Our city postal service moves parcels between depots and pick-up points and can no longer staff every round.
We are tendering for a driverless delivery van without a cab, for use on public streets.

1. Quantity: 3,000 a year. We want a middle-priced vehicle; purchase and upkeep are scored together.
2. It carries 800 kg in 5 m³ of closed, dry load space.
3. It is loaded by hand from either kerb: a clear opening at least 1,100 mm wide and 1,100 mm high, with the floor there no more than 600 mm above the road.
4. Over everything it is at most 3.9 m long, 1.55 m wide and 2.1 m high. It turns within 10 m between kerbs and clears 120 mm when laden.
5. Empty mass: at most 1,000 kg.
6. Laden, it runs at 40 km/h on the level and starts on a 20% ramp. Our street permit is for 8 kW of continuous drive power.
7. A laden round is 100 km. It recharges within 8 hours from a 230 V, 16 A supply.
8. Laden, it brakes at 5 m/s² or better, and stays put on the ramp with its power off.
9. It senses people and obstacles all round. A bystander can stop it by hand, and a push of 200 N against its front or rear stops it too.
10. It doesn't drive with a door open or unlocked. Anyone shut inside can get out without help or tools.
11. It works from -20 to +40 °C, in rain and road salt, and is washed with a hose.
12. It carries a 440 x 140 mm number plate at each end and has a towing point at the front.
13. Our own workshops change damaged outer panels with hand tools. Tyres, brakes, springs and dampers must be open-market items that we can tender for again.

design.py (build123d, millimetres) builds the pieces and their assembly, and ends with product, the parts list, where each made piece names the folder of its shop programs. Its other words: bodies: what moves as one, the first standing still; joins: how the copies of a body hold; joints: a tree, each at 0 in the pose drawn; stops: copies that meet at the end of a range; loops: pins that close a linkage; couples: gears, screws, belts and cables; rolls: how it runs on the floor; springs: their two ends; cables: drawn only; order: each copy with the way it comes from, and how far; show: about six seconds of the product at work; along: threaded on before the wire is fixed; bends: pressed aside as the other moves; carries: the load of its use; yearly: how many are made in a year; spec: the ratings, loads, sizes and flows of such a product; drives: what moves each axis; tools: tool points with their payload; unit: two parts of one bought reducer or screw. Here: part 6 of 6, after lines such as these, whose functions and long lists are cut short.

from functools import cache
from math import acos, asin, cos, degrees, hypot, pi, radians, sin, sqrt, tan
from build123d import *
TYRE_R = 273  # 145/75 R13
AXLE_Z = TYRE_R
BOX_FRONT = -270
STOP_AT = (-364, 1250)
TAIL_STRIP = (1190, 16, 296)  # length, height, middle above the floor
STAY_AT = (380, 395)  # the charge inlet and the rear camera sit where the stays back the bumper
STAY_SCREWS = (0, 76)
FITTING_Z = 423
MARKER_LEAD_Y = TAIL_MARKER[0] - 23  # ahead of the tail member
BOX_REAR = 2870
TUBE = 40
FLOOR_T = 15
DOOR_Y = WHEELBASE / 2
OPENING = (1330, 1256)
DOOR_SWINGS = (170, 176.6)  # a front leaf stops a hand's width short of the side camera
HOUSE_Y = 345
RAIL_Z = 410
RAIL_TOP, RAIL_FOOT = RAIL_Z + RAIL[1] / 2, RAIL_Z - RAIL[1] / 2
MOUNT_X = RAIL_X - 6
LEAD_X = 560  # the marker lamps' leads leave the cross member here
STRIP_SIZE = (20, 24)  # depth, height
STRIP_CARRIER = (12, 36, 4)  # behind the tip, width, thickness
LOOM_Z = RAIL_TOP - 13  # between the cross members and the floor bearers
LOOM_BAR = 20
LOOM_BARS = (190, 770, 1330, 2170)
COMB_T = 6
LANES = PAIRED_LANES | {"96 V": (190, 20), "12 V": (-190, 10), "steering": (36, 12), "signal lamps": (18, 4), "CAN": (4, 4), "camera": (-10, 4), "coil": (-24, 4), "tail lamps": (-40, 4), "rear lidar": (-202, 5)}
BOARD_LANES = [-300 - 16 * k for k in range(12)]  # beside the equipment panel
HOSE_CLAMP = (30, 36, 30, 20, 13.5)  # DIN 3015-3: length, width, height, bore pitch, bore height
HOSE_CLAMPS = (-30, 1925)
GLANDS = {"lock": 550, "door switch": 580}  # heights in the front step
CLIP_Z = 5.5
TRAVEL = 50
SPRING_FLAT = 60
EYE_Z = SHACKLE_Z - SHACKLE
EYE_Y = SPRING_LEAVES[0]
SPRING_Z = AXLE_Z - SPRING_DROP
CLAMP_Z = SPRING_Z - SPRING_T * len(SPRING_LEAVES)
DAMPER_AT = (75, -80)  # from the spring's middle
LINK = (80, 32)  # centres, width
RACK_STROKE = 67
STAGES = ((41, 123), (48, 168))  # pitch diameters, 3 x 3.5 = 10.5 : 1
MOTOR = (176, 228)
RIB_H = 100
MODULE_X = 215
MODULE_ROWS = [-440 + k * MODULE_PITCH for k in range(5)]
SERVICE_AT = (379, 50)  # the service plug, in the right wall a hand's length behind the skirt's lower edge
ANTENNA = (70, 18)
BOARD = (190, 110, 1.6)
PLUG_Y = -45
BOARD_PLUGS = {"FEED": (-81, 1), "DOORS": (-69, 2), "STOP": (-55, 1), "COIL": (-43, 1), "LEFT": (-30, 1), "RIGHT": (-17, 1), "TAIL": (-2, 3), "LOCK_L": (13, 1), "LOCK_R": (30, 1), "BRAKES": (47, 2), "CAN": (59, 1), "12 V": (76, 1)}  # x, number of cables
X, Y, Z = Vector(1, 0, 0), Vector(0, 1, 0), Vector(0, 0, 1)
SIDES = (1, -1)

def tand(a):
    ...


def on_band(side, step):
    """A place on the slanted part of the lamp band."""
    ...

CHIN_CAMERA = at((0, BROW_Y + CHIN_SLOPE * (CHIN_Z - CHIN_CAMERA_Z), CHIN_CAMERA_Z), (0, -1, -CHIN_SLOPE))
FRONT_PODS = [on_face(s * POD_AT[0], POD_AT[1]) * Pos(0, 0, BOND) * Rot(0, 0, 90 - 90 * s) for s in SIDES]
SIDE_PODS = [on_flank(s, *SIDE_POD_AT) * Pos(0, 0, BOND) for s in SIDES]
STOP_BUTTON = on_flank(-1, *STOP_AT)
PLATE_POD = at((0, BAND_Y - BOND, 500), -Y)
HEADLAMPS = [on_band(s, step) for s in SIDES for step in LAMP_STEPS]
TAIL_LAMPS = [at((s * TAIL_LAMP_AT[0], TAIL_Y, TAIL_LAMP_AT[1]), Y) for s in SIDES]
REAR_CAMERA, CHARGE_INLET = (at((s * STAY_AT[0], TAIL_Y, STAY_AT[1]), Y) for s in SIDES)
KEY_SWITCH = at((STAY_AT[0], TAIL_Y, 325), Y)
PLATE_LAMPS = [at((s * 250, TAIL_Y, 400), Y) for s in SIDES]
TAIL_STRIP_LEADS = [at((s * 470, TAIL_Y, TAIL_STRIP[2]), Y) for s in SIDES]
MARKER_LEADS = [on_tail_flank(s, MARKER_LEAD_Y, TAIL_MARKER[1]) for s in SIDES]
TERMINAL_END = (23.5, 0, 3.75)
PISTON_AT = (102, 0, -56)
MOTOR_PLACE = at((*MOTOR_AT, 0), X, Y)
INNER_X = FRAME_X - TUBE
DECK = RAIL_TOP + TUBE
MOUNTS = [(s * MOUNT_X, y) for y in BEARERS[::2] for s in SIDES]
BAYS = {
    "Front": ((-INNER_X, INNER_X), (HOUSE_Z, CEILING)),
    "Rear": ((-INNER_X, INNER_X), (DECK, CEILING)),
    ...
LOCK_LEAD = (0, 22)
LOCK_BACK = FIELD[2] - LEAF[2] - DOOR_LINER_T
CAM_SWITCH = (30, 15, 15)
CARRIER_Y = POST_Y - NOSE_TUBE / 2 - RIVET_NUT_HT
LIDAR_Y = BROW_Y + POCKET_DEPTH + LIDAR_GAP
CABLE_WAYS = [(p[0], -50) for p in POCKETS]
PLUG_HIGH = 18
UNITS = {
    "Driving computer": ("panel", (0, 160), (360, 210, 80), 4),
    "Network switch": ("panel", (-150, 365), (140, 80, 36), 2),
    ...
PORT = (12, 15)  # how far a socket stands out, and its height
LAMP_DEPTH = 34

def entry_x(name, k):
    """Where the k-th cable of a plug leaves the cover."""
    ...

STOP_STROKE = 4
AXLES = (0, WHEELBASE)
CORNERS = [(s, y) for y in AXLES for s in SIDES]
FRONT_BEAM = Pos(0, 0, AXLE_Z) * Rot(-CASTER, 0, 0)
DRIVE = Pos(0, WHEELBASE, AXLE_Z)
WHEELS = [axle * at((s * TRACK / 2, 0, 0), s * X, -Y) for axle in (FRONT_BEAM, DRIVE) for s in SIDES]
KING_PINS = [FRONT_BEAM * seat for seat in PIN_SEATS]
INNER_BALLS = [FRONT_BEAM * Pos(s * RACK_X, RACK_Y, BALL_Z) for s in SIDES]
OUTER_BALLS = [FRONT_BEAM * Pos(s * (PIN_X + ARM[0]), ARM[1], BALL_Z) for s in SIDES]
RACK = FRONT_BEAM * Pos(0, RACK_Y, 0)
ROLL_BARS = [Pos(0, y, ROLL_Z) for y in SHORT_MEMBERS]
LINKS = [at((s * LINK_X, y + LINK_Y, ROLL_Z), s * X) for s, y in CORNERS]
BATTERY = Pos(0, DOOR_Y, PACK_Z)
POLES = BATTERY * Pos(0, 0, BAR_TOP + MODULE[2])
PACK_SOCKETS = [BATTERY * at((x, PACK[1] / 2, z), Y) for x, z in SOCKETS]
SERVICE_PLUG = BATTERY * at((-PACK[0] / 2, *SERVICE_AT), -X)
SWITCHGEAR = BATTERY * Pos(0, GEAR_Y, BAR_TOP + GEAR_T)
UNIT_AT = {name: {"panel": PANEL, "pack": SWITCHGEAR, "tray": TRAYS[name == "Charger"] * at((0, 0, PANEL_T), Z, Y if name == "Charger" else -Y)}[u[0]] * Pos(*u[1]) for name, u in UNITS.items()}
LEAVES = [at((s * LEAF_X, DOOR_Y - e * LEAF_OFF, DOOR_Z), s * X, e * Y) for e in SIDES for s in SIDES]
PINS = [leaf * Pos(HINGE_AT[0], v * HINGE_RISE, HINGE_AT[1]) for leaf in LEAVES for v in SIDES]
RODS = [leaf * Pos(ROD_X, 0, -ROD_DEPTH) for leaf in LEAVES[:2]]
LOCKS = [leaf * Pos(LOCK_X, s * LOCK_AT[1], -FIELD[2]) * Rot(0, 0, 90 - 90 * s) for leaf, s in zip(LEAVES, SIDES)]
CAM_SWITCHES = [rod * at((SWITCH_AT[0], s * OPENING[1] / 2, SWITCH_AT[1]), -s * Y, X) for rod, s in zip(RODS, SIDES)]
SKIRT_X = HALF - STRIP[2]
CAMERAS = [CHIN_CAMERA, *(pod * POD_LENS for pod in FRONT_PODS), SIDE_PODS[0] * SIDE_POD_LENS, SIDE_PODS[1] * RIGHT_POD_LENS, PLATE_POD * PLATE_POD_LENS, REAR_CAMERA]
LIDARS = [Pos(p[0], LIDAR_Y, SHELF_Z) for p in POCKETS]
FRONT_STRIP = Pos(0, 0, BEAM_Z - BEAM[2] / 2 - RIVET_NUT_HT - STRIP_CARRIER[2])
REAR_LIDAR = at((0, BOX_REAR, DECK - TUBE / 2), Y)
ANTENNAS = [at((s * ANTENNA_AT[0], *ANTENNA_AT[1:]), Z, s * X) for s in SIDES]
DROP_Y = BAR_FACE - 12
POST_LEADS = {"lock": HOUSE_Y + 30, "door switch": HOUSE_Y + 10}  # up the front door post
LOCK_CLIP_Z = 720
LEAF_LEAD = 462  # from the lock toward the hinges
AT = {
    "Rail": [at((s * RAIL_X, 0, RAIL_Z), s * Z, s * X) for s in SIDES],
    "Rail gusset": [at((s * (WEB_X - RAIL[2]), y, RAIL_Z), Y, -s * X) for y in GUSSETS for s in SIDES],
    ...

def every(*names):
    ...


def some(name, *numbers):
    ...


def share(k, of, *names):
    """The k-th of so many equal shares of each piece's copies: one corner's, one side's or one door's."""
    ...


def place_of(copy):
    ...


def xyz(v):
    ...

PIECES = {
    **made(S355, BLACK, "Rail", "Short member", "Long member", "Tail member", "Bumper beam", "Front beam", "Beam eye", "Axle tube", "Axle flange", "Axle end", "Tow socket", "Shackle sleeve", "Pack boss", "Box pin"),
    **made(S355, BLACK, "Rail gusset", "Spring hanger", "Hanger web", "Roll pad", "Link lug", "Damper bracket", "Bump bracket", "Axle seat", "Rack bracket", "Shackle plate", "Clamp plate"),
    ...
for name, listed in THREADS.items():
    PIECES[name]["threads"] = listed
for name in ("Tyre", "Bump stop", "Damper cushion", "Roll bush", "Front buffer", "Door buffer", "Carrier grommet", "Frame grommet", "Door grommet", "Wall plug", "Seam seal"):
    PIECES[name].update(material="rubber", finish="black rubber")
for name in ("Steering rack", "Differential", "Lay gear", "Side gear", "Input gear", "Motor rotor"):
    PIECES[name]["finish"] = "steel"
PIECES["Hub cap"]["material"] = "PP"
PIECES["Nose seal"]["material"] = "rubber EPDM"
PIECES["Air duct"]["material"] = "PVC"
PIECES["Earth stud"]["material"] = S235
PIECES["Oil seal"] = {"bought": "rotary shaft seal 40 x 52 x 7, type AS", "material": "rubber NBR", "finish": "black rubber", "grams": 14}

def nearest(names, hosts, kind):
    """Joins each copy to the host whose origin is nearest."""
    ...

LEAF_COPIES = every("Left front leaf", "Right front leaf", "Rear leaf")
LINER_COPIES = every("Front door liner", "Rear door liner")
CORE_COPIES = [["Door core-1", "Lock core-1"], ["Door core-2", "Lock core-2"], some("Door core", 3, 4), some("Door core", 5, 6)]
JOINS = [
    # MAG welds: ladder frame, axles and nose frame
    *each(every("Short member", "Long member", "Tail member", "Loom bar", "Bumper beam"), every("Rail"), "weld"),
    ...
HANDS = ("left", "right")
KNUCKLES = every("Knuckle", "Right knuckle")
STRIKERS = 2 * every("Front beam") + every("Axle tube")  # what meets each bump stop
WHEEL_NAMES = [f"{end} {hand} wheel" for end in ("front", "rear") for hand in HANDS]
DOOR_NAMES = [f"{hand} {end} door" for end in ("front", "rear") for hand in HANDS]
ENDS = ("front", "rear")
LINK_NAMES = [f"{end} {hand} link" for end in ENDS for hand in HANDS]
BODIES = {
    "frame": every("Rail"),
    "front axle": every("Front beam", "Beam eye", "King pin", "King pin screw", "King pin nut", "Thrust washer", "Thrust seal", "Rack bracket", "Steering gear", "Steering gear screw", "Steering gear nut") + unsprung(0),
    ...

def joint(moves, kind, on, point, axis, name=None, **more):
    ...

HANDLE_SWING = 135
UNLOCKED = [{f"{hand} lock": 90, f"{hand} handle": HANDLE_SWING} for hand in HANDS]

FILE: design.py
JOINTS = [
    # Each axle is guided by its leaf springs, not by the dampers; it also rolls on them, and their shackles swing
    *(joint(f"{end} axle", "slide", "frame", (0, y + DAMPER_AT[1], AXLE_Z), Z, f"{end} suspension", range=[-TRAVEL, TRAVEL]) for end, y in zip(ENDS, AXLES)),
    joint("rack", "slide", "front axle", RACK.position, X, "steering", range=[-RACK_STROKE, RACK_STROKE]),
    *(joint(f"{hand} knuckle", "hinge", "front axle", p.position, p.z_axis.direction, f"{hand} king pin") for hand, p in zip(HANDS, KING_PINS)),
    *(joint(f"{hand} tie rod", "ball", "rack", p.position, p.z_axis.direction) for hand, p in zip(HANDS, INNER_BALLS)),
    *(joint(f"{end} roll bar", "hinge", "frame", p.position, X) for end, p in zip(ENDS, ROLL_BARS)),
    *(joint(name, "hinge", f"{ENDS[k // 2]} roll bar", (LINKS[k] * Pos(0, 0, LINK[1] / 2)).position, X) for k, name in enumerate(LINK_NAMES)),
    *(joint(name, "hinge", on, p.position, X) for name, on, p in zip(WHEEL_NAMES, ("left knuckle", "right knuckle", "rear axle", "rear axle"), WHEELS)),
    *(joint(body, "hinge", "rear axle", AT[name][0].position, X) for body, name in (("differential", "Differential"), ("lay shaft", "Lay gear"), ("rotor", "Input gear"))),
    *(joint(name, "hinge", "frame", PINS[2 * k].position, -LEAVES[k].y_axis.direction, range=[0, DOOR_SWINGS[k // 2]], holds_by="hand", after=UNLOCKED[k % 2] | ({DOOR_NAMES[k - 2]: 90} if k > 1 else {})) for k, name in enumerate(DOOR_NAMES)),
    *(joint(f"{hand} handle", "hinge", f"{hand} front door", p.position, p.y_axis.direction, range=[0, HANDLE_SWING], holds_by=share(k, 2, "Rod brake", "Lock rod"), after={f"{hand} lock": 90}) for k, (hand, p) in enumerate(zip(HANDS, RODS))),
    *(joint(f"{hand} lock", "hinge", f"{hand} front door", p.position, X, range=[0, 90]) for hand, p in zip(HANDS, LOCKS)),
    joint("stop button", "slide", "frame", STOP_BUTTON.position, -STOP_BUTTON.z_axis.direction, range=[0, STOP_STROKE], holds_by=every("Stop switch", "Stop head")),  # it latches, and a twist frees it
    joint("key", "hinge", "frame", KEY_SWITCH.position, -Y, range=[0, 90], holds_by=every("Key switch", "Key barrel")),
]


# Order of assembly


def put(names, way=None, travel=0):
    return {"put": names} if way is None else {"put": names, "from": xyz(way), "travel": travel}


def led(names, *moves):
    """A step of several straight moves, from the place outward."""
    return {"put": names, "path": [xyz(m) for m in moves]}


def fit(names, travel, way=Z):
    """Steps that bring each copy in from its own z, or another of its own directions."""
    ways = {}
    for c in names:
        p = place_of(c)
        ways.setdefault(tuple(xyz((p * Pos(way)).position - p.position)), []).append(c)
    return [put(together, w, travel) for w, together in ways.items()]


def built(name, steps, way, travel):
    """A group that is built aside and then put in."""
    return [{"group": name, "steps": steps}, put([f"@{name}"], way, travel)]


def unit_steps(host):
    names = [name for name, u in UNITS.items() if u[0] == host]
    return [*fit(every(*names), 200), *fit(every(f"{host.capitalize()} screw"), 15)]


def earth_steps(k):
    return [*fit(share(k, 2, "Ring terminal"), 22), *fit(share(k, 2, "Earth nut"), 22)]


def from_channel(names):
    """Nuts inside the rails' channels."""
    return [led(names[k::2], Z * -25, X * (-s * 70), Z * -400) for k, s in enumerate(SIDES)]


def from_side(names, y):
    """Pieces that are brought in from the side at y, through the doors or a wheel arch, and go forward from there."""
    return [led(names[k::2], Y * (y - place_of(names[0]).position.Y), X * (s * 300)) for k, s in enumerate(SIDES)]


def frame_steps():
    return [
        put(every("Rail")), *fit(every("Rail gusset"), 60, X), put(every("Short member", "Long member", "Tail member", "Loom bar"), X, 1300),
        put(["Bumper beam-1"], -Y, 50), put(["Bumper beam-2"], Y, 50), *fit(every("Bumper stay"), 50, X), put(every("Skirt stay"), -Y, 30), *fit(every("Tow socket", "Skirt rail", "Box pin", "Spring hanger") + share(0, 2, "Earth stud"), 50),
        put(every("Shackle sleeve", "Hanger web", "Roll pad", "Pack boss", "Electrics tray"), -Z, 150), *fit(every("Bump bracket"), 100, Y), *fit(every("Damper bracket"), 100, Y),
    ]


def spring_steps(k):
    mine, hand = lambda *names: share(k, 4, *names), WHEEL_NAMES[k][:-6]
    cushions = mine("Damper cushion")
    return [
        *built(f"{hand} spring", [put(mine("Spring middle", "Spring arm")), *fit(mine("Spring bush")[:2], 70)], -Z, 100),
        put(mine("U bolt"), Z, 150), put(mine("Clamp plate"), -Z, 40), *fit(mine("U bolt nut"), 25),
        put([cushions[1]], Z, 20), put(mine("Damper tube", "Damper rod"), Z, 200), put([cushions[2]], Z, 50), put([cushions[0]], -Z, 35), *fit(mine("Damper foot washer"), 25), *fit(mine("Damper foot nut"), 25),
    ]


def roll_bar_steps(k):
    mine = lambda *names: share(k, 2, *names)
    bar = [put(mine("Roll bar")), put(mine("Roll bush"), -Z, 50)]
    return [*built(f"{ENDS[k]} roll bar", bar, -Z, 200), put(mine("Roll strap"), -Z, 200), *fit(mine("Roll screw"), 25)]


def brake_steps(k):
    return [*fit(share(k, 4, "Brake disc"), 80), put([every("Front caliper", "Rear caliper")[k]], WHEELS[k].x_axis.direction, 80), *fit(share(k, 4, "Caliper screw"), 27)]


def front_axle_steps():
    steps = [put(every("Front beam")), *(put([c], s * X, 60) for c, s in zip(every("Beam eye"), SIDES)), put(share(0, 2, "Axle seat"), -Z, 50), put(share(0, 2, "Link lug"), -Y, 50), *fit(every("Rack bracket"), 50, -Z)]
    steps += [put(every("Steering gear", "Steering rack"), Y, 100), *fit(every("Steering gear screw"), 37)]
    steps += [led(every("Steering gear nut")[j::2], FRONT_BEAM.y_axis.direction * -20, Z * (100 * e)) for j, e in enumerate(SIDES)]
    for k, (hand, s) in enumerate(zip(HANDS, SIDES)):
        mine = lambda *names: share(k, 2, *names)
        knuckle = [put([KNUCKLES[k]]), put(share(k, 4, "Caliper plate"), s * X, 30), put(mine("Hub housing", "Hub spindle"), s * X, 40), *fit(mine("Hub screw"), 45)]
        tie_rod = [put(mine("Tie rod"))]
        for nut, end, ball in (mine("Jam nut", "Rod end", "Rod end ball"), mine("Outer jam nut", "Outer rod end", "Outer ball")):
            way = place_of(end).z_axis.direction
            tie_rod += built(end.lower(), [put([end, ball]), put([nut], -way, 35)], way, 35)
        steps += [*fit(mine("Thrust washer"), 10), *fit(mine("Thrust seal"), 10), *built(f"{hand} knuckle", knuckle, KING_PINS[k].x_axis.direction * s, 120), *fit(mine("King pin"), 160)]
        steps += [*fit(mine("King pin bush"), 35), *fit(mine("King pin cap"), 15), *fit(mine("King pin screw"), 25), *fit(mine("King pin nut"), 10), *brake_steps(k)]
        steps += [put(mine("Rack spacer", "Arm spacer"), Z, 20), *built(f"{hand} tie rod", tie_rod, Z, 120), *fit(mine("Rack screw", "Arm screw"), 60), *fit(mine("Arm nut"), 25), *spring_steps(k)]
    return steps


def rear_axle_steps():
    steps = [put(every("Reducer case", "Differential", "Side gear", "Lay gear", "Input gear")), put(every("Motor stator", "Motor rotor"), X, 120), *fit(every("Motor screw"), 35)]
    for k, (hand, s) in enumerate(zip(HANDS, SIDES)):
        mine, out = lambda *names: share(k, 2, *names), s * X
        tube = [put(mine("Axle tube")), put(mine("Axle flange"), -out, 30), put(mine("Axle end"), out, 30), put(share(2 + k, 4, "Axle seat"), -Z, 50), put(share(2 + k, 4, "Link lug"), -Y, 50)]
        tube += [put(mine("Oil seal"), out, 40), put(mine("Tube seal"), -out, 15)]
        shaft = [put(mine("Half shaft")), put(mine("Seal ring"), out, 160), put(mine("Bearing outer", "Bearing inner"), out, 140)]
        steps += [*built(f"{hand} axle tube", tube, out, 200), *(led(mine("Axle bolt")[j::2], out * 40, Z * (-s * e * 200)) for j, e in enumerate(SIDES)), *built(f"{hand} half shaft", shaft, out, 500)]
        steps += [put(share(2 + k, 4, "Caliper plate"), out, 120), *fit(mine("Retainer screw"), 25), *built(f"{hand} hub", [put(mine("Rear hub")), put(mine("Wheel stud"), -out, 50), put(mine("Encoder ring"), -out, 40)], out, 120)]
        steps += [put(mine("Hub washer"), out, 35), put(mine("Hub nut"), out, 35), *fit(mine("Hub pin", "Speed sensor"), 35), *brake_steps(2 + k), *spring_steps(2 + k)]
    return steps


def battery_steps():
    return [
        put(every("Battery tray")), put(every("Lid post"), -Z, 160), *fit(every("Pack rail"), 50, X), put(every("Module bar", "Tray corner"), Z, 160), put(every("Tray rib"), Z, 160), put(every("Crush sleeve")[10:], Z, 70),
        put(every("Cell module"), Z, 160), *built("switchgear", [put(every("Switchgear plate")), *unit_steps("pack")], Z, 160), *fit(every("Module screw"), 20),
        *fit(every("Power socket", "Service plug", "Signal socket", "Pack vent"), 40), *fit(every("Socket nut")[:4], 20),
        put(every("Busbar", "Cable lug"), Z, 30), *fit(every("Pole screw"), 20), put(every("Lid gasket"), Z, 10), *built("lid", [put(every("Battery lid")), put(every("Lid insulator"), -Z, 10)], Z, 10), *fit(every("Lid screw"), 15),
    ]

def box_steps():
    steps = [
        put(every("Door sill", "Tail sill")), put(every("Floor bearer") + ["Box bow-5"], Z, 50), put(every("Rear bow"), Y, 50), put(every("Door post", "Rear post"), Z, 50),
        put(every("Door header"), Z, 100), put(every("Roof rail"), Z, 50), put(every("Front bow", "Box bow")[:4], Z, 50), put(every("Front post"), -Y, 50), put(["Box bow-4"], -Y, 50),
        put(every("Front step", "Wheel housing"), -Z, 200), put(every("Wheel liner", "Box leg"), -Z, 200), *fit(every("Cam keeper"), 60, Y), *fit(every("Door stop"), 60, X),
        put(every("Crush sleeve")[:10], -Z, 50), *fit(every("Post nut", "Tie nut", "Rear lidar nut"), 20),
    ]
    steps += [led(["Mid floor-1"], Z * 200, Y * 2600), led(["Rear floor-1"], Z * 200, Y * 1200), led(["Front floor-1"], Z * 20, Y * -650)]
    steps += [*fit(every("Cable gland"), 20), *fit(every("Gland nut", "Step clip", "Post clip"), 15)]
    for bay in BAYS:
        for foam, sheet in zip(every(f"{bay} core"), every(f"{bay} liner")):
            way = place_of(foam).z_axis.direction
            steps += built(foam.lower(), [put([foam]), put([sheet], -way, 10)], way, 60)
    steps += [*(put([c], s * X, 20) for c, s in zip(every("Side skin"), SIDES)), *fit(every("Front skin", "Rear skin"), 20), put(every("Roof skin"), Z, 50), put(every("Roof edge"), Z, 50), *fit(every("Rain strip"), 20, X)]
    return steps + [*fit(every("Skin shim")[:-2], 10), *fit(every("Door switch", "Cam switch", "Hinge bracket", "Rear lidar"), 20), *fit(every("Switch screw", "Bracket screw", "Rear lidar screw", "Front buffer", "Door buffer"), 60)]


def door_steps(k):
    """The leaf is set into the opening, a front leaf's cams sliding behind their keepers; then its hinges are screwed on."""
    mine, side = lambda *names: share(k, 4, *names), lambda *names: share(k % 2, 2, *names)
    out, front = LEAVES[k].z_axis.direction, k < 2
    steps = [put(mine("Door rail")), put(mine("Door stile"), out, 60), *fit(mine("Strap nut") + side("Drag nut") * front, 20), put([LEAF_COPIES[k]], out, 60)]
    if front:
        steps += [*fit(side("Rod guide") + side("Rod bush")[1:], 520), *fit(side("Rod bush")[:1], 120), put(side("Rod brake", "Inside lever"), -out, 60)]
        steps += [put(side("Lock case", "Lock tongue"), out, 80), led(side("Door handle"), Z * 45, out * 50)]
        steps += [*fit(side("Lock rod"), 1300), *fit(side("Lever pin"), 45, -Z), *fit(side("Lock cam")[:1], 20, Y), *fit(side("Lock cam")[1:], 20, -Y), *fit(side("Cross pin"), 45)]
        steps += [*(put(side(name), -out, 40) for name in ("Drag spring", "Drag washer")), led(side("Drag screw"), Y * -75, out * -40)]
    steps += [put(CORE_COPIES[k] + side("Lock plate") * front, -out, 60), put([LINER_COPIES[k]], -out, 40), *fit(side("Door grommet", "Door clip") if front else side("Door magnet"), 10)]
    if front:
        steps += fit(side("Lock screw"), 20)
    steps += fit(mine("End seal") + [every("Middle seal", "Meeting strip")[k]], 70, X)
    return [
        {"group": DOOR_NAMES[k], "steps": steps}, led([f"@{DOOR_NAMES[k]}"], *[Y * -20] * front, out * 100), put(mine("Hinge seal"), out, 80),
        *fit(mine("Strap spacer"), 20), put(mine("Hinge strap"), out, 80), *fit(mine("Strap screw"), 80), *fit(mine("Hinge pin"), 72), led(mine("Hinge nut"), Z * -15, out * 80),
    ]


def pod_steps(pod, k):
    return built(pod.lower(), [put([pod]), *fit(share(k, 5, "Pod camera"), 25), *fit(share(k, 5, "Camera screw"), 10)], place_of(pod).z_axis.direction, 30)


def bumper_steps(k):
    """The front bumper, or with k = 1 the rear one."""
    inward = (Y, -Y)[k]
    lamps = slice(*((0, 4), (4, 6))[k])
    steps = [put([every("Front bumper", "Rear bumper")[k]]), *fit(every("Sonar")[slice(*((0, 8), (8, 12))[k])], 10, -Z), *fit(every("Headlamp", "Right headlamp", "Tail lamp")[lamps], 40)]
    steps += [*fit(every("Lamp stirrup")[lamps], 40, -Z), *fit(every("Lamp screw")[2 * lamps.start:2 * lamps.stop], 12)]
    for name, travel in (("Plate holder", 10), ("Number plate", 10), ("Plate screw", 40), ("Plate nut", 15)):
        steps += fit(share(k, 2, name), travel)
    steps += tab_steps(range(1, 5) if k == 0 else (13, 14))
    if k:
        return steps + [put(every("Key switch", "Key barrel", "Tail strip"), Y, 50), *fit(["Camera-2", *some("Marker lamp", 3, 4), *every("Plate lamp")], 25), *fit(every("Marker bezel", "Tail cap"), 15), *fit(["Camera nut-2", "Key nut-1"], 50)]
    return steps + pod_steps("Plate pod-1", 4) + fit(every("Tow cap"), 15) + [put([c], on_band(s, 0).z_axis.direction, 15) for c, s in zip(every("Lamp bezel"), SIDES)]


def tab_steps(numbers):
    tabs = every("Shell tab", "Tail tab", "Skirt tab")
    nuts = lambda k: [nut for nut, host, _ in nearest(every("Tab nut"), tabs, "press") if host == tabs[k - 1]]
    return [s for k in numbers for s in built(f"tab {k}", [put([tabs[k - 1]]), *fit(nuts(k), 10)], -place_of(tabs[k - 1]).x_axis.direction, 20)]


def nose_steps():
    carrier = [put(every("Sensor carrier")), *fit(every("Carrier grommet"), 10), put(every("Front lidar", "Side lidar"), Z, 20), *fit(every("Lidar screw"), 15), *fit(every("Front lidar gasket", "Side lidar gasket"), 40)]
    return [
        put(every("Nose post")), put(every("Nose foot"), -Z, 20), put(every("Nose bar"), -Y, 60), put(every("Equipment panel"), -Y, 30), *fit(share(1, 2, "Earth stud"), 20),
        put(every("Left splash shield", "Right splash shield"), Y, 80), *fit(every("Antenna bracket"), 30, X), *fit(every("Antenna"), 20),
        *fit(every("Carrier nut"), 20), put(every("Loom comb", "Board comb")[-2:], -Y, 50), *unit_steps("panel"), *earth_steps(1), led(every("Air duct"), Z * -25, Y * -100),
        *(s for name in ("Standoff", "Chassis board", "Board screw", "Cover gasket") for s in fit(every(name), 50)), put(every("Entry seal"), -Y, 50),
        *(s for name in ("Board cover", "Cover screw") for s in fit(every(name), 50)),
        *built("sensor carrier", carrier, -Y, 50), *fit(every("Carrier screw"), 25),
    ]


def shell_steps():
    """The white shells are screwed on from inside the box, the bumper from the wheel arches."""
    upper = [put(every("Upper nose")), put(every("Upper rib"), Y, 250), put(every("Brow bezel"), -Y, 40), *fit(["Camera-1"], 25), *fit(["Camera nut-1"], 20), put(every("Stop switch", "Stop head"), STOP_BUTTON.z_axis.direction, 50), *fit(every("Stop nut"), 50), *tab_steps(range(9, 13))]
    upper += [put(every("Seam seal"), -Z, 30), *(s for k, pod in enumerate(every("Front pod", "Left pod", "Right pod")) for s in pod_steps(pod, k))]
    lower = [put(every("Lower nose")), put(every("Foot rib", "Seam rib"), Y, 250), *fit(every("Badge"), 10), *tab_steps(range(5, 9))]
    return [
        *built("upper nose", upper, -Y, 300), *built("lower nose", lower, -Y, 300), *built("front bumper", bumper_steps(0), -Y, 300),
        *from_side(every("Nose screw"), 0), *(step for name in ("Wall plug", "Guide sleeve", "Service screw") for step in from_side(every(name), DOOR_Y)),
    ]


def skirt_steps(k):
    steps = [put(share(k, 2, "Side skirt")), *fit(share(6 + k, 8, "Sonar"), 10, -Z), *fit(share(k, 2, "Reflector", "Skirt cap") + some("Marker lamp", k + 1), 10)]
    rear = [put([every("Left rear skirt", "Right rear skirt")[k]]), *tab_steps([15 + k])]
    return built(f"{HANDS[k]} skirt", steps, SIDES[k] * X, 60) + built(f"{HANDS[k]} rear skirt", rear, SIDES[k] * X, 80)


ORDER = [
    *frame_steps(), *fit(every("Spring bush")[2::3], 70), *fit(every("Frame grommet"), 10), put(every("Bump stop"), -Z, 60), *fit(every("Bump nut"), 80),
    *fit(every("Strip nut"), 20), put(every("Strip carrier"), -Z, 150), *fit(every("Strip washer"), 25), *fit(every("Strip screw"), 25), put(every("Contact strip"), -Y, 60),
    put(every("Loom comb")[:-1] + every("Hose clamp"), Z, 60), *fit(every("Hose clamp bolt"), 50), *from_channel(every("Hose clamp nut")), *earth_steps(0),
    *roll_bar_steps(0), *roll_bar_steps(1), *built("front axle", front_axle_steps(), -Z, 350), *built("rear axle", rear_axle_steps(), -Z, 350),
    *fit(every("Damper cushion")[3::4], 35), *fit(every("Damper top washer"), 25), *fit(every("Shackle plate", "Damper top nut"), 25), *fit(every("Spring bolt"), 95), *fit(every("Spring nut"), 25),
    led(every("Roll link"), Y * -13, Z * -250), *(led(share(k, 4, "Link bolt"), X * (s * 68), Y * -100, X * (s * 500)) for k, (s, _) in enumerate(CORNERS)), *fit(every("Link nut"), 25),
    *unit_steps("tray"),
    *built("rear bumper", bumper_steps(1), Y, 250), *fit(every("Charge inlet"), 25), led(["Socket nut-5"], Y * -20, Z * 150),
    *skirt_steps(0), *skirt_steps(1), *fit(every("Skirt sleeve"), 20), *fit(every("Skirt washer"), 20), *fit(every("Tail screw", "Skirt screw"), 65),
    *built("nose", nose_steps(), Z, 400), *(led([c], Z * -3, X * (-s * 42), Y * (e * 10), Z * -300) for c, (s, e) in zip(every("Foot washer"), ((1, -1), (1, 1), (-1, -1), (-1, 1)))),
    *(led([c], Z * -22, X * (-s * 42), Z * -300) for c, s in zip(every("Foot screw"), (1, 1, -1, -1))),
    *built("box", box_steps(), Z, 1500), *(led([c], Z * 300, Y * (DOOR_Y - y), X * 1100) for name in ("Box washer", "Box bolt") for c, (_, y) in zip(every(name), MOUNTS)),
    *from_channel(every("Box nut")), led(every("Skin shim")[-2:], Y * -2, Z * 50), put(every("Tie spacer"), Z, 50), *fit(every("Tie washer"), 60), *fit(every("Tie screw"), 60), put(every("Nose seal"), Z, 1300), *shell_steps(),
    *built("battery", battery_steps(), -Z, 200), *fit(every("Pack washer"), 20), *fit(every("Pack bolt"), 65),
    *(step for k in (2, 3, 0, 1) for step in door_steps(k)),
    *(put(share(k, 4, "Wheel", "Tyre"), WHEELS[k].z_axis.direction, 200) for k in range(4)), *fit(every("Wheel nut"), 25), *fit(every("Hub cap"), 40),
]


# Cables and hoses, and their ways
#
# Supply rails
#   96 V, 250 A, both poles insulated from the frame: five modules, service plug, five modules (55 V at most in each half), main fuse, main and return contactor, power socket;
#     two cores of 35 mm2 to the motor controller, and from its fused outlet two of 6 mm2 to the charger
#   230 V, 16 A, only while it charges: charge inlet to charger; the inlet's earth goes to a stud of its own on the frame
#   13.8 V, 72 A: the charger's converter, buffered by the auxiliary battery (150 A); 16 mm2 to the fuse box, which feeds the 12 V loads;
#     the parking controller has a fused lead of its own from the battery.
#     Converter, battery and fuse box have their minus on studs of the frame; nose frame, box and pack are earthed by their bolts on bare faces
#   5 V and 3.3 V, 0.1 A: regulators on the chassis board
# Drivers and inputs
#   key switch: closes the fuse box's main relay
#   traction motor, 350 A peak: motor controller, by the phase cable; its resolver and thermistor by the lead beside it
#   drive CAN: computer, battery manager, charger, motor controller
#   chassis CAN: computer, fuse box (out to the steering gear and back), brake actuator, parking controller, chassis board; 120 ohm at both ends
#   steering motor, 46 A, and its angle sensor: the gear's own controller, by one cable with supply and CAN from the fuse box; it steers until the van stands
#   service brakes: brake actuator, 25 A, by a braided PTFE hose to each caliper; it reads the front wheels' speeds by their leads, the rear ones' over CAN
#   parking motors and rear speed sensors: parking controller. It applies the rear brakes from its own store, and they stay on without power,
#     when the stop line drops, the heartbeat of computer or brake actuator is missing for 0.1 s, or its supply fails
#   contactors: the board's COIL output feeds the battery manager's three drivers, which close return, precharge and main in turn
#   headlamps, tail, plate and marker lamps: three fused outputs of the chassis board, which switch the plus, as the fuse box does; each lamp has one minus, to earth
#   door locks: an H-bridge and a position input each
#   doors: on each side the cam's switch and the rear leaf's switch in series; the van drives only with both sides latched and locked
#   stop lamps, reversing lamps, indicators and sounder: outputs of the fuse box, which the computer switches over CAN
#   stop button and both contact strips: two channels, each through one NC contact of all three; they leave the board by one plug and return by another, with an earthed pin between them.
#     Channel A powers the contactors' coils and channel B enables their switch; both go to the stop inputs of both brake units, so that either alone cuts the 96 V and brakes.
#     The board blanks each feed in turn for 0.5 ms every 0.1 s; if a return doesn't follow its own feed, it switches feeds and coils off
#   lidars: network switch; antennas: navigation unit; cameras and ultrasonic sensors: driving computer, with power on the same cable; the computer runs all fans

CROSS_Y = 440  # the skirts' sensor leads cross the rails here
UNDER_Z = RAIL_FOOT - 14
TAIL_LINK = (2845, STAY_AT[1] - STAY_SCREWS[1] / 2 - 20)  # y and z of the lead between the tail lamps, clear under the bumper stays
HOSE_Z = RAIL_TOP + HOSE_CLAMP[4]
LOOM, POWER, RED, EARTH, HOSE = "black rubber", "orange plastic", "red plastic", "green plastic", "stainless steel"
LEADS = []
HANGS = object()  # follows the last holder of a cable that moves: it is one cable, listed as a fixed and a hanging length


def lead(d, finish, *stops):
    """A cable through corners, each rounded to four diameters, or to 3.1 if it is thicker than 9 mm; a body's name holds for the points after it."""
    body, points = "frame", []
    for stop in stops:
        if isinstance(stop, str):
            body = stop
        else:
            points += [(body, Vector(p)) for p in (stop if isinstance(stop, list) else [stop])]
    ways = [(b - a).normalized() for (_, a), (_, b) in zip(points, points[1:])]
    through = [[points[0][0], points[0][1], ways[0]]]
    for (body, p), a, b in zip(points[1:], ways, ways[1:]):
        back = (3.1 if d > 9 else 4) * d * tand(a.get_angle(b) / 2)
        through += [[body, p - a * back, a], [body, p + b * back, b]] if back > 1 else [[body, p, (a + b).normalized()]]
    LEADS.append({"d": d, "finish": finish, "through": [[body, xyz(p), xyz(way)] for body, p, way in [*through, [*points[-1], ways[-1]]]]})


def spots(place, *points):
    return [(place * Pos(*p)).position for p in points]


def port(name, u, end, reach=30):
    """Out of a unit's socket."""
    face = UNITS[name][2][1] / 2 + PORT[0]
    return spots(UNIT_AT[name], (u, end * face, PORT[1]), (u, end * (face + reach), PORT[1]))


def plug(name, reach, k=0):
    """The k-th cable out of a socket of the chassis board, and out of its cover."""
    x = entry_x(name, k)
    return spots(AT["Chassis board"][0], (BOARD_PLUGS[name][0], PLUG_Y, BOARD[2]), (x, PLUG_Y + 4, PLUG_HIGH), (x, PLUG_Y - reach, PLUG_HIGH))


def back(place, depth, u=0, reach=22):
    """Out of the back of a lamp or sensor."""
    return spots(place, (u, 0, -depth), (u, 0, -depth - reach))


def into(points):
    return points[::-1]


def lane(name, y, side=1, z=LOOM_Z):
    return (side * LANES[name][0], y, z)


def loom(name, finish, *stops):
    """The cable of a lane."""
    k = next((k for k, stop in enumerate(stops) if stop is HANGS), 0)
    for length in (stops[:k], (stops[k - 1], *stops[k + 1:])) if k else [stops]:
        lead(LANES[name][1], finish, *length)


def down(x, z, name, side=1, y=DROP_Y):
    """Down the nose and through its comb into a lane under the floor."""
    return [(x, y, z), (x, y, 655), lane(name, DROP_Y, side, 545), lane(name, DROP_Y, side)]


def beside(k, name, reach, cable=0):
    """From a socket of the chassis board down through the k-th hole of the comb beside it."""
    out = plug(name, reach, cable)
    return [*out, (BOARD_LANES[k], DROP_Y, out[-1].Z), (BOARD_LANES[k], DROP_Y, 655)]


def onward(name, side=1):
    return down(0, 0, name, side)[2:]


def over_rail(name, side, y):
    """Out of a lane, up, and through a hose clamp on the rail."""
    return [lane(name, y - 72, side), lane(name, y - 36, side, HOSE_Z), lane(name, y, side, HOSE_Z), (side * MOUNT_X, y, HOSE_Z), HANGS, (side * 320, y, HOSE_Z)]


def earth(k, reach):
    return spots(AT["Ring terminal"][k], TERMINAL_END, Vector(TERMINAL_END) + X * reach)


def chain(d, places, depth, u):
    """From each lamp or sensor to the next."""
    for a, b in zip(places, places[1:]):
        way = 1 if (b.position - a.position).dot(a.x_axis.direction) > 0 else -1
        lead(d, LOOM, back(a, depth, way * u), into(back(b, depth, -way * u)))


# Inside the battery
LUGS = [spots(p, (40, 0, 7))[0] for p in AT["Cable lug"]]
LUG_Z = LUGS[0].Z - SWITCHGEAR.position.Z
lead(11, POWER, LUGS[0], spots(UNIT_AT["Main fuse"], (12, 0, LUG_Z), (12, 0, 44)))
lead(11, POWER, spots(UNIT_AT["Main fuse"], (-42, 0, 30)), spots(UNIT_AT["Main contactor"], (30, 0, 30)))
lead(11, POWER, spots(UNIT_AT["Main contactor"], (-30, 15, 62)), into(back(PACK_SOCKETS[0], 16, -8, 74)))
lead(11, POWER, LUGS[1], spots(UNIT_AT["Return contactor"], (-15, 0, LUG_Z), (-15, 0, 72)))
lead(11, POWER, spots(UNIT_AT["Return contactor"], (30, 15, 62)), into(back(PACK_SOCKETS[0], 16, 8, 74)))
for lug, s in zip(LUGS[2:], SIDES):  # the middle of the string, between the two rows to the service plug
    over, across = RIB_H + 15, SERVICE_AT[0] + 7 * s
    lead(11, POWER, lug, (10 * s, lug.Y, lug.Z), spots(BATTERY, (10 * s, MODULE_ROWS[1], over), (10 * s, across, over), (-330, across, over)), into(back(SERVICE_PLUG, 16, -7 * s, 45)))
lead(6, LOOM, spots(UNIT_AT["Battery manager"], (20, 20, 30)), into(back(PACK_SOCKETS[1], 16, 0, 69)))
for name, u, reach in (("Return contactor", -30, 32), ("Precharge unit", 34, 45), ("Main contactor", 26, 38)):
    lead(4, LOOM, port("Battery manager", u, -1, reach - (90 - UNITS[name][2][1]) / 2), into(port(name, 0, -1, reach)))
for s in SIDES:  # across the main contactor's two studs
    lead(4, POWER, spots(UNIT_AT["Precharge unit"], (30, 10 * s, 24)), spots(UNIT_AT["Main contactor"], (-30, 10 * s, 24)))
for s in SIDES:  # cell voltages and temperatures
    row = [Vector(s * MODULE_X, DOOR_Y + y, POLES.position.Z + z) for y, z in ((MODULE_ROWS[-1], 12), (MODULE_ROWS[0], 12), (MODULE_ROWS[0], -4))]
    lead(3.5, LOOM, spots(UNIT_AT["Battery manager"], (s * 30, -25, 30), (s * 30, -25, LUG_Z + 5)), row)

# Traction and charging
MOTOR_BOX = (DRIVE * MOTOR_PLACE * Pos(40, 91, 140)).position
RESOLVER = (DRIVE * MOTOR_PLACE * Pos(45, 0, MOTOR[1] - 8)).position
loom("96 V", POWER, spots(PACK_SOCKETS[0], (0, 0, 52), (0, 0, 120)), lane("96 V", 1710), lane("96 V", 2612), into(port("Motor controller", 38, -1, 166)))
lead(24, POWER, port("Motor controller", -6, -1, 231), (125, 2540, 305), "rear axle", MOTOR_BOX + Y * 70, MOTOR_BOX)
lead(7, LOOM, port("Motor controller", -28, -1, 40), (205, 2678, 270), (205, 2540, 270), (205, 2450, 225), "rear axle", RESOLVER + Y * 40, RESOLVER)
lead(10, POWER, port("Motor controller", -42, -1, 280), into(port("Charger", 2, -1, 260)))
lead(9, POWER, back(CHARGE_INLET, 16, 5, 36), (-385, 2835, 325), (-316, 2795, 320), (-316, 2720, 320), into(port("Charger", 15, -1, 40)))
lead(7, EARTH, back(CHARGE_INLET, 16, -6, 40), (-365, 2825, 335), (-300, 2790, 335), into(earth(0, 52)))
lead(7, LOOM, port("Charger", 40, -1, 206), into(earth(1, 66)))
loom("12 V", RED, port("Charger", -40, -1, 166), lane("12 V", 2610), into(down(30, 1130, "12 V", y=-375)), into(port("Fuse box", -36, 1, 45)))
loom("coil", LOOM, beside(6, "COIL", 66), onward("coil"), lane("coil", 1690), lane("coil", 1690, z=390), into(spots(PACK_SOCKETS[1], (0, 6, 52), (0, 6, 100))))
loom("CAN", LOOM, port("Driving computer", 4, -1), down(4, 1060, "CAN"), lane("CAN", 1700), lane("CAN", 1700, z=390), into(spots(PACK_SOCKETS[1], (5, -5, 52), (5, -5, 110))))
loom("CAN", LOOM, spots(PACK_SOCKETS[1], (-6, -4, 52), (-6, -4, 130)), lane("CAN", 1720, z=390), lane("CAN", 1720), lane("CAN", 2632), into(port("Charger", -18, -1, 360)))
lead(4, LOOM, port("Charger", -10, -1, 200), (60, 2590, 350), (240, 2632, 350), into(port("Motor controller", 18, -1, 60)))

# Nose
lead(10, RED, port("Auxiliary battery", 10, 1, 45), (-60, -385, 925), (40, -360, 935), into(port("Fuse box", -36, -1, 50)))
lead(7, LOOM, port("Auxiliary battery", 55, 1)[0], earth(2, 0)[0])
lead(7, LOOM, port("Fuse box", 10, 1)[0], earth(3, 0)[0])
lead(7, RED, port("Fuse box", -20, 1, 18), into(port("Driving computer", 100, -1, 18)))
lead(4, RED, port("Fuse box", 30, 1, 25), (230, -355, 1125), (230, -355, 1405), into(port("Navigation unit", 20, -1, 20)))
lead(4, RED, port("Fuse box", 38, 1, 19), (238, -355, 1119), (238, -355, 1575), into(port("Network switch", 36, 1, 45)))
lead(4, RED, port("Fuse box", -22, -1, 22), (60, -385, 960), into(plug("12 V", 48)))
lead(7, RED, port("Fuse box", 36, -1, 32), (255, -355, 953), (255, -355, 690), into(port("Brake actuator", 44, -1, 35)))
lead(4, LOOM, port("Navigation unit", -30, -1, 12), into(port("Driving computer", 102, 1, 12)))
lead(5, LOOM, port("Network switch", 36, -1, 12), into(port("Driving computer", -102, 1, 12)))
lead(4, LOOM, port("Fuse box", 44, 1, 14), (260, -372, 1120), (320, -372, 1160), into(port("Sounder", 0, 1)))
lead(4, LOOM, port("Driving computer", 60, 1, 20), (100, -385, 1410), (385, -385, 1410), spots(UNIT_AT["Bay fan"], (-95, -35, 15), (-60, -35, 15)))
for place, s in zip(ANTENNAS, SIDES):
    lead(5, LOOM, spots(place, (ANTENNA[0] / 2, 0, 6), (66, 0, 6)), (s * 385, -375, 1620), into(port("Navigation unit", 20 * s, 1, 75)))
loom("rear lidar", LOOM, port("Network switch", -36, -1), down(-283, 1395, "rear lidar"), lane("rear lidar", 2735), lane("rear lidar", 2735, z=UNDER_Z), spots(REAR_LIDAR, (30, UNDER_Z - REAR_LIDAR.position.Z, 14), (30, -24, 14)))
for place, u in zip(LIDARS, (0, 20, -30)):
    x, y = place.position.X, CARRIER_Y + CABLE_WAYS[0][1]
    lead(6, LOOM, spots(place, (0, 96, 48), (0, y - LIDAR_Y, 48)), (x, y, 1640), into(port("Network switch", u, 1, 50 - u)))

# Chassis CAN, the brakes' stop lines, and the parking controller's own supply
lead(4, LOOM, port("Driving computer", 106, -1, 14), into(port("Fuse box", -5, 1, 24)))
lead(4, LOOM, port("Fuse box", -14, -1)[0], port("Brake actuator", -4, 1)[0])
lead(4, LOOM, port("Brake actuator", 30, -1, 50), (220, -375, 675), (310, -375, 675), into(port("Parking controller", -18, -1, 120)))
lead(4, LOOM, port("Parking controller", -18, 1, 18), (290, -404, 1005), (0, -404, 958), into(plug("CAN", 55)))
lead(4, RED, plug("BRAKES", 62, 1), (0, -410, 950), (290, -410, 1012), into(port("Parking controller", -6, 1, 24)))
lead(4, RED, plug("BRAKES", 68), (0, -378, 944), into(port("Brake actuator", -40, 1, 25)))
lead(7, RED, port("Auxiliary battery", 40, -1, 40), (-50, -405, 643), (340, -405, 643), into(port("Parking controller", 18, -1, 150)))

# Cameras, lamps and ultrasonic sensors
lead(3, LOOM, back(CHIN_CAMERA, 17), (0, -400, 1600), into(port("Driving computer", 0, 1, 100)))
for k, s in enumerate(SIDES):
    lead(3, LOOM, back(CAMERAS[1 + k], 17, 0, 15), spots(FRONT_PODS[k], (0, 0, -50)), (s * 30, -410, 1560), into(port("Driving computer", s * 30, 1, 100)))
    lead(3, LOOM, back(CAMERAS[3 + k], 17, 0, 18), spots(SIDE_PODS[k], (0, 0, -40)), (s * 400, -325, 1304), (s * 300, -368, 1304), (s * 300, -368, 1130), into(port("Driving computer", s * 88, -1, 25)))
lead(3, LOOM, back(CAMERAS[5], 17, 0, 26), spots(PLATE_POD, (0, 0, -40)), (0, -400, 620), (0, -400, 1060), into(port("Driving computer", 0, -1)))
loom("camera", LOOM, port("Driving computer", -10, -1), down(-10, 1060, "camera"), lane("camera", 2720), lane("camera", 2720, z=UNDER_Z), (318, 2720, UNDER_Z), (318, 2720, LOOM_Z), (STAY_AT[0], 2845, LOOM_Z), into(back(REAR_CAMERA, 17, 0, 30)))
lead(4, LOOM, beside(5, "LEFT", 71), (-300, -380, 600), (280, -380, 600), into(back(HEADLAMPS[0], LAMP_DEPTH, -45)))
lead(4, LOOM, beside(10, "RIGHT", 76), (-400, -386, 600), into(back(HEADLAMPS[2], LAMP_DEPTH, 45)))
chain(4, HEADLAMPS[:2], LAMP_DEPTH, 45)
chain(4, HEADLAMPS[2:], LAMP_DEPTH, 45)
lead(4, LOOM, port("Fuse box", 24, -1, 42), (270, -355, 943), (270, -355, 640), into(back(HEADLAMPS[1], LAMP_DEPTH, -35)))
lead(4, LOOM, port("Fuse box", 19, -1, 48), (276, -355, 937), (276, -355, 680), (276, -390, 620), (-400, -390, 620), into(back(HEADLAMPS[3], LAMP_DEPTH, 35)))
loom("tail lamps", LOOM, beside(4, "TAIL", 81), onward("tail lamps"), lane("tail lamps", 2730), lane("tail lamps", 2730, z=UNDER_Z), (-400, 2830, UNDER_Z - 20), into(back(TAIL_LAMPS[1], LAMP_DEPTH, -55)))
loom("signal lamps", LOOM, port("Fuse box", -8, -1, 72), down(285, 913, "signal lamps", y=-355), lane("signal lamps", 2730), lane("signal lamps", 2730, z=UNDER_Z), (400, 2830, UNDER_Z - 20), into(back(TAIL_LAMPS[0], LAMP_DEPTH, 55)))
lead(4, LOOM, back(TAIL_LAMPS[0], LAMP_DEPTH, 48, 34), into(back(KEY_SWITCH, 45)))  # the key's two cores leave the signal lamps' cable at its plug
lead(4, LOOM, back(TAIL_LAMPS[1], LAMP_DEPTH, -35), (-465, *TAIL_LINK), (465, *TAIL_LINK), into(back(TAIL_LAMPS[0], LAMP_DEPTH, 35)))
SONARS = AT["Sonar"]
for pair in ((3, 2), (0, 1), (8, 9), (10, 11)):
    chain(3, [SONARS[k] for k in pair], 26, 5)
for k, s in enumerate(SIDES):
    lead(3, LOOM, port("Driving computer", 12 + 3 * s, -1), (12 + 3 * s, -395, 1060), (12 + 3 * s, -395, 620), into(back(SONARS[2 * k], 26, -5 * s)))
    lead(3, LOOM, back(SONARS[1 + 2 * k], 26, 5 * s), (s * 480, -345, 545), into(back(SONARS[4 + 2 * k], 26, 5 * s)))
    lead(3, LOOM, back(SONARS[4 + 2 * k], 26, -5 * s), (s * 598, -356, 524), into(back(SONARS[5 + 2 * k], 26)))
    loom("rear sonar", LOOM, port("Driving computer", -24 + 3 * s, -1), down(-24 + 3 * s, 1060, "rear sonar", s, -354), lane("rear sonar", 2735, s), lane("rear sonar", 2735, s, 335), into(back(SONARS[8 + 2 * k], 26, 5 * s)))
    aft, fore = SONARS[12 + 2 * k:14 + 2 * k]
    loom("side sonar", LOOM, port("Driving computer", 42 + 3 * s, -1), down(42 + 3 * s, 1060, "side sonar", s, -354), lane("side sonar", CROSS_Y, s), lane("side sonar", CROSS_Y, s, HOSE_Z + 8), (s * 540, CROSS_Y, HOSE_Z + 8), (s * 578, CROSS_Y, FITTING_Z), into(back(fore, 26, -5 * s, 46)))
    lead(3, LOOM, back(fore, 26, 5 * s, 32), (s * 590, CROSS_Y + 40, LOOM_Z), (s * 590, 1660, LOOM_Z), into(back(aft, 26, 0, 32)))
    lead(3, LOOM, back(TAIL_LAMPS[k], LAMP_DEPTH, -45 * s), (s * 545, 2844, LOOM_Z), (s * 590, MARKER_LEAD_Y, LOOM_Z), into(back(MARKER_LEADS[k], 0, 0, 30)))
    lead(3, LOOM, back(PLATE_LAMPS[k], 0, 0, 18), (s * 250, 2882, 353), (s * 250, 2822, 353), (s * 430, 2822, 353), into(back(TAIL_LAMPS[k], LAMP_DEPTH, 29 * s, 40)))
    marker = [(s * SKIRT_X, DOOR_Y, FITTING_Z), (s * 615, DOOR_Y, FITTING_Z), (s * LEAD_X, DOOR_Y, RAIL_Z), (s * LEAD_X, DOOR_Y - 60, RAIL_Z), (s * LEAD_X, DOOR_Y - 60, HOSE_Z + 8)]
    loom("marker", LOOM, beside(2 + k, "TAIL", 86 + 5 * k, 1 + k), onward("marker", s), lane("marker", DOOR_Y - 60, s), lane("marker", DOOR_Y - 60, s, HOSE_Z + 8), into(marker))

# Stop loop: each cable holds both channels, each core in an earthed screen of its own
STRIP_ENDS = [spots(FRONT_STRIP, *((s * 585, -386, (STRIP_CARRIER[2] + STRIP_SIZE[1]) / 2 + up) for up in (0, 35))) for s in SIDES]
TAIL_ENDS = [[*back(p, 0, 0, 100), lane("stop", 2745, s, TAIL_STRIP[2]), lane("stop", 2745, s)] for p, s in zip(TAIL_STRIP_LEADS, SIDES)]
lead(4, RED, plug("FEED", 46), (-290, -368, 966), (-290, -361, STOP_AT[1]), into(back(STOP_BUTTON, 45, 4)))
lead(4, RED, back(STOP_BUTTON, 45, -4), (BOARD_LANES[11], DROP_Y, STOP_AT[1]), (BOARD_LANES[11], DROP_Y, 430), into(STRIP_ENDS[1]))
loom("stop", RED, STRIP_ENDS[0], (420, -395, 410), (330, -410, 475), lane("stop", -410, z=475), lane("stop", -360), into(TAIL_ENDS[0]))
loom("stop", RED, beside(7, "STOP", 51), onward("stop", -1), into(TAIL_ENDS[1]))

# Steering and brakes: beyond its last comb or clamp each lead hangs in a loop, long enough for full lock and full travel
GEAR_PLUG = (RACK * Pos(-12, 222, 41)).position
loom("steering", RED, port("Fuse box", 6, -1, 60), down(300, 925, "steering", y=-355), lane("steering", LOOM_BARS[0] + (LOOM_BAR + COMB_T) / 2), HANGS, lane("steering", 300), lane("steering", 420, z=LOOM_Z - 10), "front axle", GEAR_PLUG + Y * 76, GEAR_PLUG)
for k, (hand, s) in enumerate(zip(HANDS, SIDES)):
    front, rear = (spots(UNIT_AT["Brake actuator"], (u + 14 * s, -75, 36), (u + 14 * s, -150, 36)) for u in (-56, 56))
    hose_y, lead_y = ([y + e * HOSE_CLAMP[3] / 2 for y in HOSE_CLAMPS] for e in (-1, 1))
    piston = spots(WHEELS[k], PISTON_AT, Vector(PISTON_AT) - Z * 55)
    loom("front hose", HOSE, front, onward("front hose", s), *over_rail("front hose", s, hose_y[0]), (s * 425, hose_y[0], 530), f"{hand} knuckle", into(piston))
    sensor = spots(WHEELS[k], (0, -s * 36, -18), (0, -s * 118, -18), (0, -s * 118, -95))
    loom("wheel speed", LOOM, port("Brake actuator", 6 * s, -1, 85), onward("wheel speed", s), *over_rail("wheel speed", s, lead_y[0]), (s * 430, lead_y[0], 520), f"{hand} knuckle", into(sensor))
    banjo = spots(WHEELS[2 + k], (PISTON_AT[0] + 30, 0, -28), (PISTON_AT[0] + 30, 0, -150))
    loom("rear hose", HOSE, rear, onward("rear hose", s), *over_rail("rear hose", s, hose_y[1]), (s * 410, hose_y[1], HOSE_Z), "rear axle", into(banjo))
    parking = spots(WHEELS[2 + k], Vector(PISTON_AT) - Z * 50, Vector(PISTON_AT) - Z * 105)
    loom("parking", LOOM, port("Parking controller", 6 * s, -1, 200 + 5 * s), onward("parking", s), *over_rail("parking", s, lead_y[1]), (s * 400, lead_y[1], HOSE_Z), "rear axle", into(parking))
    lead(4, LOOM, "rear axle", spots(AT["Speed sensor"][k], (0, 0, 14), (0, 0, 70)), spots(WHEELS[2 + k], (-20, -s * 55, -135), (PISTON_AT[0], -s * 22, -135), (PISTON_AT[0], -s * 22, PISTON_AT[2] - 50)))

# Door locks and door switches: through glands in the front step, along it and up the door post
WALL_X = INNER_X - CLIP_Z


def into_box(name, side):
    z = GLANDS[name]
    step = [lane(name, 270, side), lane(name, 270, side, z), lane(name, HOUSE_Y + 26, side, z), (side * 260, HOUSE_Y + CLIP_Z, z), (side * WALL_X, HOUSE_Y + CLIP_Z, z)]
    return [*onward(name, side), *step, (side * WALL_X, POST_LEADS[name], 690)]

for k, (hand, s) in enumerate(zip(HANDS, SIDES)):
    v, lying = LOCK_LEAD[1], LOCK_BACK - CLIP_Z
    lock = spots(LOCKS[k], (0, v, 0), (0, v, -32), (-s * 80, v, lying), (-s * LEAF_LEAD, v, lying), (-s * LEAF_LEAD, v - 80, lying), (-s * (LEAF_LEAD - 120), v - 240, lying))
    loom("lock", LOOM, beside(k, ("LOCK_L", "LOCK_R")[k], 96 + 5 * k), into_box("lock", s), (s * WALL_X, POST_LEADS["lock"], LOCK_CLIP_Z), HANGS, (s * WALL_X, POST_LEADS["lock"], 750), f"{hand} front door", into(lock))
    (switch, onto_next), header = (spots(CAM_SWITCHES[k], (u, -s * CAM_SWITCH[1] / 2, 6), (u, -s * reach, 6)) for u, reach in ((-4, 29), (5, 44))), DECK + OPENING[1] + TUBE / 2
    lead(4, LOOM, onto_next, onto_next[1] + Y * 90, spots(AT["Door switch"][k], (-70, 0, 6), (-25, 0, 6)))
    loom("door switch", LOOM, beside(8 + k, "DOORS", 56 + 5 * k, k), into_box("door switch", s), (s * WALL_X, POST_LEADS["door switch"], 750), (s * WALL_X, POST_LEADS["door switch"], header), (s * WALL_X, 930, header), (s * WALL_X, 990, switch[0].Z), into(switch))

PAYLOAD = 800
WHEEL_SPEED = round(degrees(40 / 3.6 * 1000 / TYRE_R))  # 40 km/h

product = {
    "name": "Driverless delivery van",
    "yearly": 3000,
    "pieces": PIECES,
    "bodies": BODIES,
    "joins": JOINS,
    "joints": JOINTS,
    "stops": [
        *({"joint": f"{end} suspension", "at": TRAVEL, "between": [axle, f"Bump stop-{k}"]} for end, axle, k in zip(ENDS, STRIKERS[::2], (1, 3))),
        *({"joint": f"{end} suspension", "at": -TRAVEL, "between": [f"Damper tube-{k}", f"Damper rod-{k}"]} for end, k in zip(ENDS, (1, 3))),
        *({"joint": name, "at": DOOR_SWINGS[k // 2], "between": [f"Hinge strap-{2 * k + 1}", every("Front buffer", "Door buffer")[2 * k]]} for k, name in enumerate(DOOR_NAMES)),
        *({"joint": name, "at": 0, "between": [f"Meeting strip-{k + 1}", f"Door stop-{2 * k + 1}"]} for k, name in enumerate(DOOR_NAMES[2:])),
        *({"joint": f"{hand} handle", "at": 0, "between": share(k, 2, "Door handle", "Lock case")} for k, hand in enumerate(HANDS)),
    ],
    "bends": [list(pair) for pair in zip(every("Bump stop"), STRIKERS)],
    "loops": [
        *({"between": [f"{hand} tie rod", f"{hand} knuckle"], "type": "ball", "at": xyz(p.position), "axis": xyz(p.z_axis.direction)} for hand, p in zip(HANDS, OUTER_BALLS)),
        *({"between": [name, f"{ENDS[k // 2]} axle"], "at": xyz((LINKS[k] * Pos(0, -LINK[0], LINK[1] / 2)).position), "axis": [1, 0, 0]} for k, name in enumerate(LINK_NAMES)),
    ],
    "couples": [
        {"follows": "lay shaft", "drive": "differential", "ratio": -STAGES[1][1] / STAGES[1][0], "between": ["Lay gear-1", "Differential-1"], "unit": True},
        {"follows": "rotor", "drive": "lay shaft", "ratio": -STAGES[0][1] / STAGES[0][0], "between": ["Input gear-1", "Lay gear-1"], "unit": True},
        # straight ahead; in a bend the differential lets the wheels differ
        *({"follows": name, "drive": "differential", "ratio": 1, "between": [gear, "Differential-1"], "unit": True} for name, gear in zip(WHEEL_NAMES[2:], every("Side gear"))),
    ],
    "springs": [
        *({"copy": c, "from": ["frame", xyz(eye)], "to": [("front axle", "rear axle")[k // 4], xyz(root)]} for k, c in enumerate(every("Spring arm")) for eye, root in [spots(place_of(c), (0, EYE_Y, EYE_Z - SPRING_Z), (0, SPRING_FLAT, (CLAMP_Z - SPRING_Z) / 2))]),
    ],
    "drives": [
        # 35 N m rated and 110 N m peak, times the ratio, less 5% of losses; each rear wheel takes half. The brake is in the rear calipers
        {"joint": "differential", "by": every("Motor stator", "Motor rotor"), "rated": 349, "peak": 1097, "speed": WHEEL_SPEED, "brake": True},
        {"joint": "steering", "by": every("Steering gear", "Steering rack"), "rated": 5000, "peak": 8000, "speed": 55},
        *({"joint": f"{hand} lock", "by": share(k, 2, "Lock case", "Lock tongue"), "rated": 0.4, "peak": 1, "speed": 120} for k, hand in enumerate(HANDS)),
    ],
    "rolls": {"along": [0, -1, 0], "wheels": [[name, tyre] for name, tyre in zip(WHEEL_NAMES, every("Tyre"))], "driven_by": WHEEL_NAMES[2]},
    "tools": [{"on": "Mid floor-1", "at": [0, (BOX_FRONT + BOX_REAR) / 2, DECK + FLOOR_T], "payload_kg": PAYLOAD}],
    "carries": [{"on": every("Front floor", "Mid floor", "Rear floor"), "newtons": round(9.81 * PAYLOAD)}],
    "cables": LEADS,
    "order": ORDER,
    "show": [
        {"move": {"differential": 270}, "seconds": 1.1},
        {"move": {"steering": RACK_STROKE, "front suspension": 25}, "seconds": 0.5},
        {"move": {"steering": -RACK_STROKE, "front suspension": 0, "rear suspension": 25}, "seconds": 0.7},
        {"move": {"steering": 0, "rear suspension": 0, "left lock": 90, "right lock": 90}, "seconds": 0.5},
        {"move": {"left handle": HANDLE_SWING, "right handle": HANDLE_SWING}, "seconds": 0.4},
        {"move": {"left front door": 150, "right front door": 150}, "seconds": 0.8},
        {"move": {"left rear door": 150, "right rear door": 150}, "seconds": 0.8},
    ],
    "spec": {"grams": 880000, "volts": 96, "watts": 8000},
}
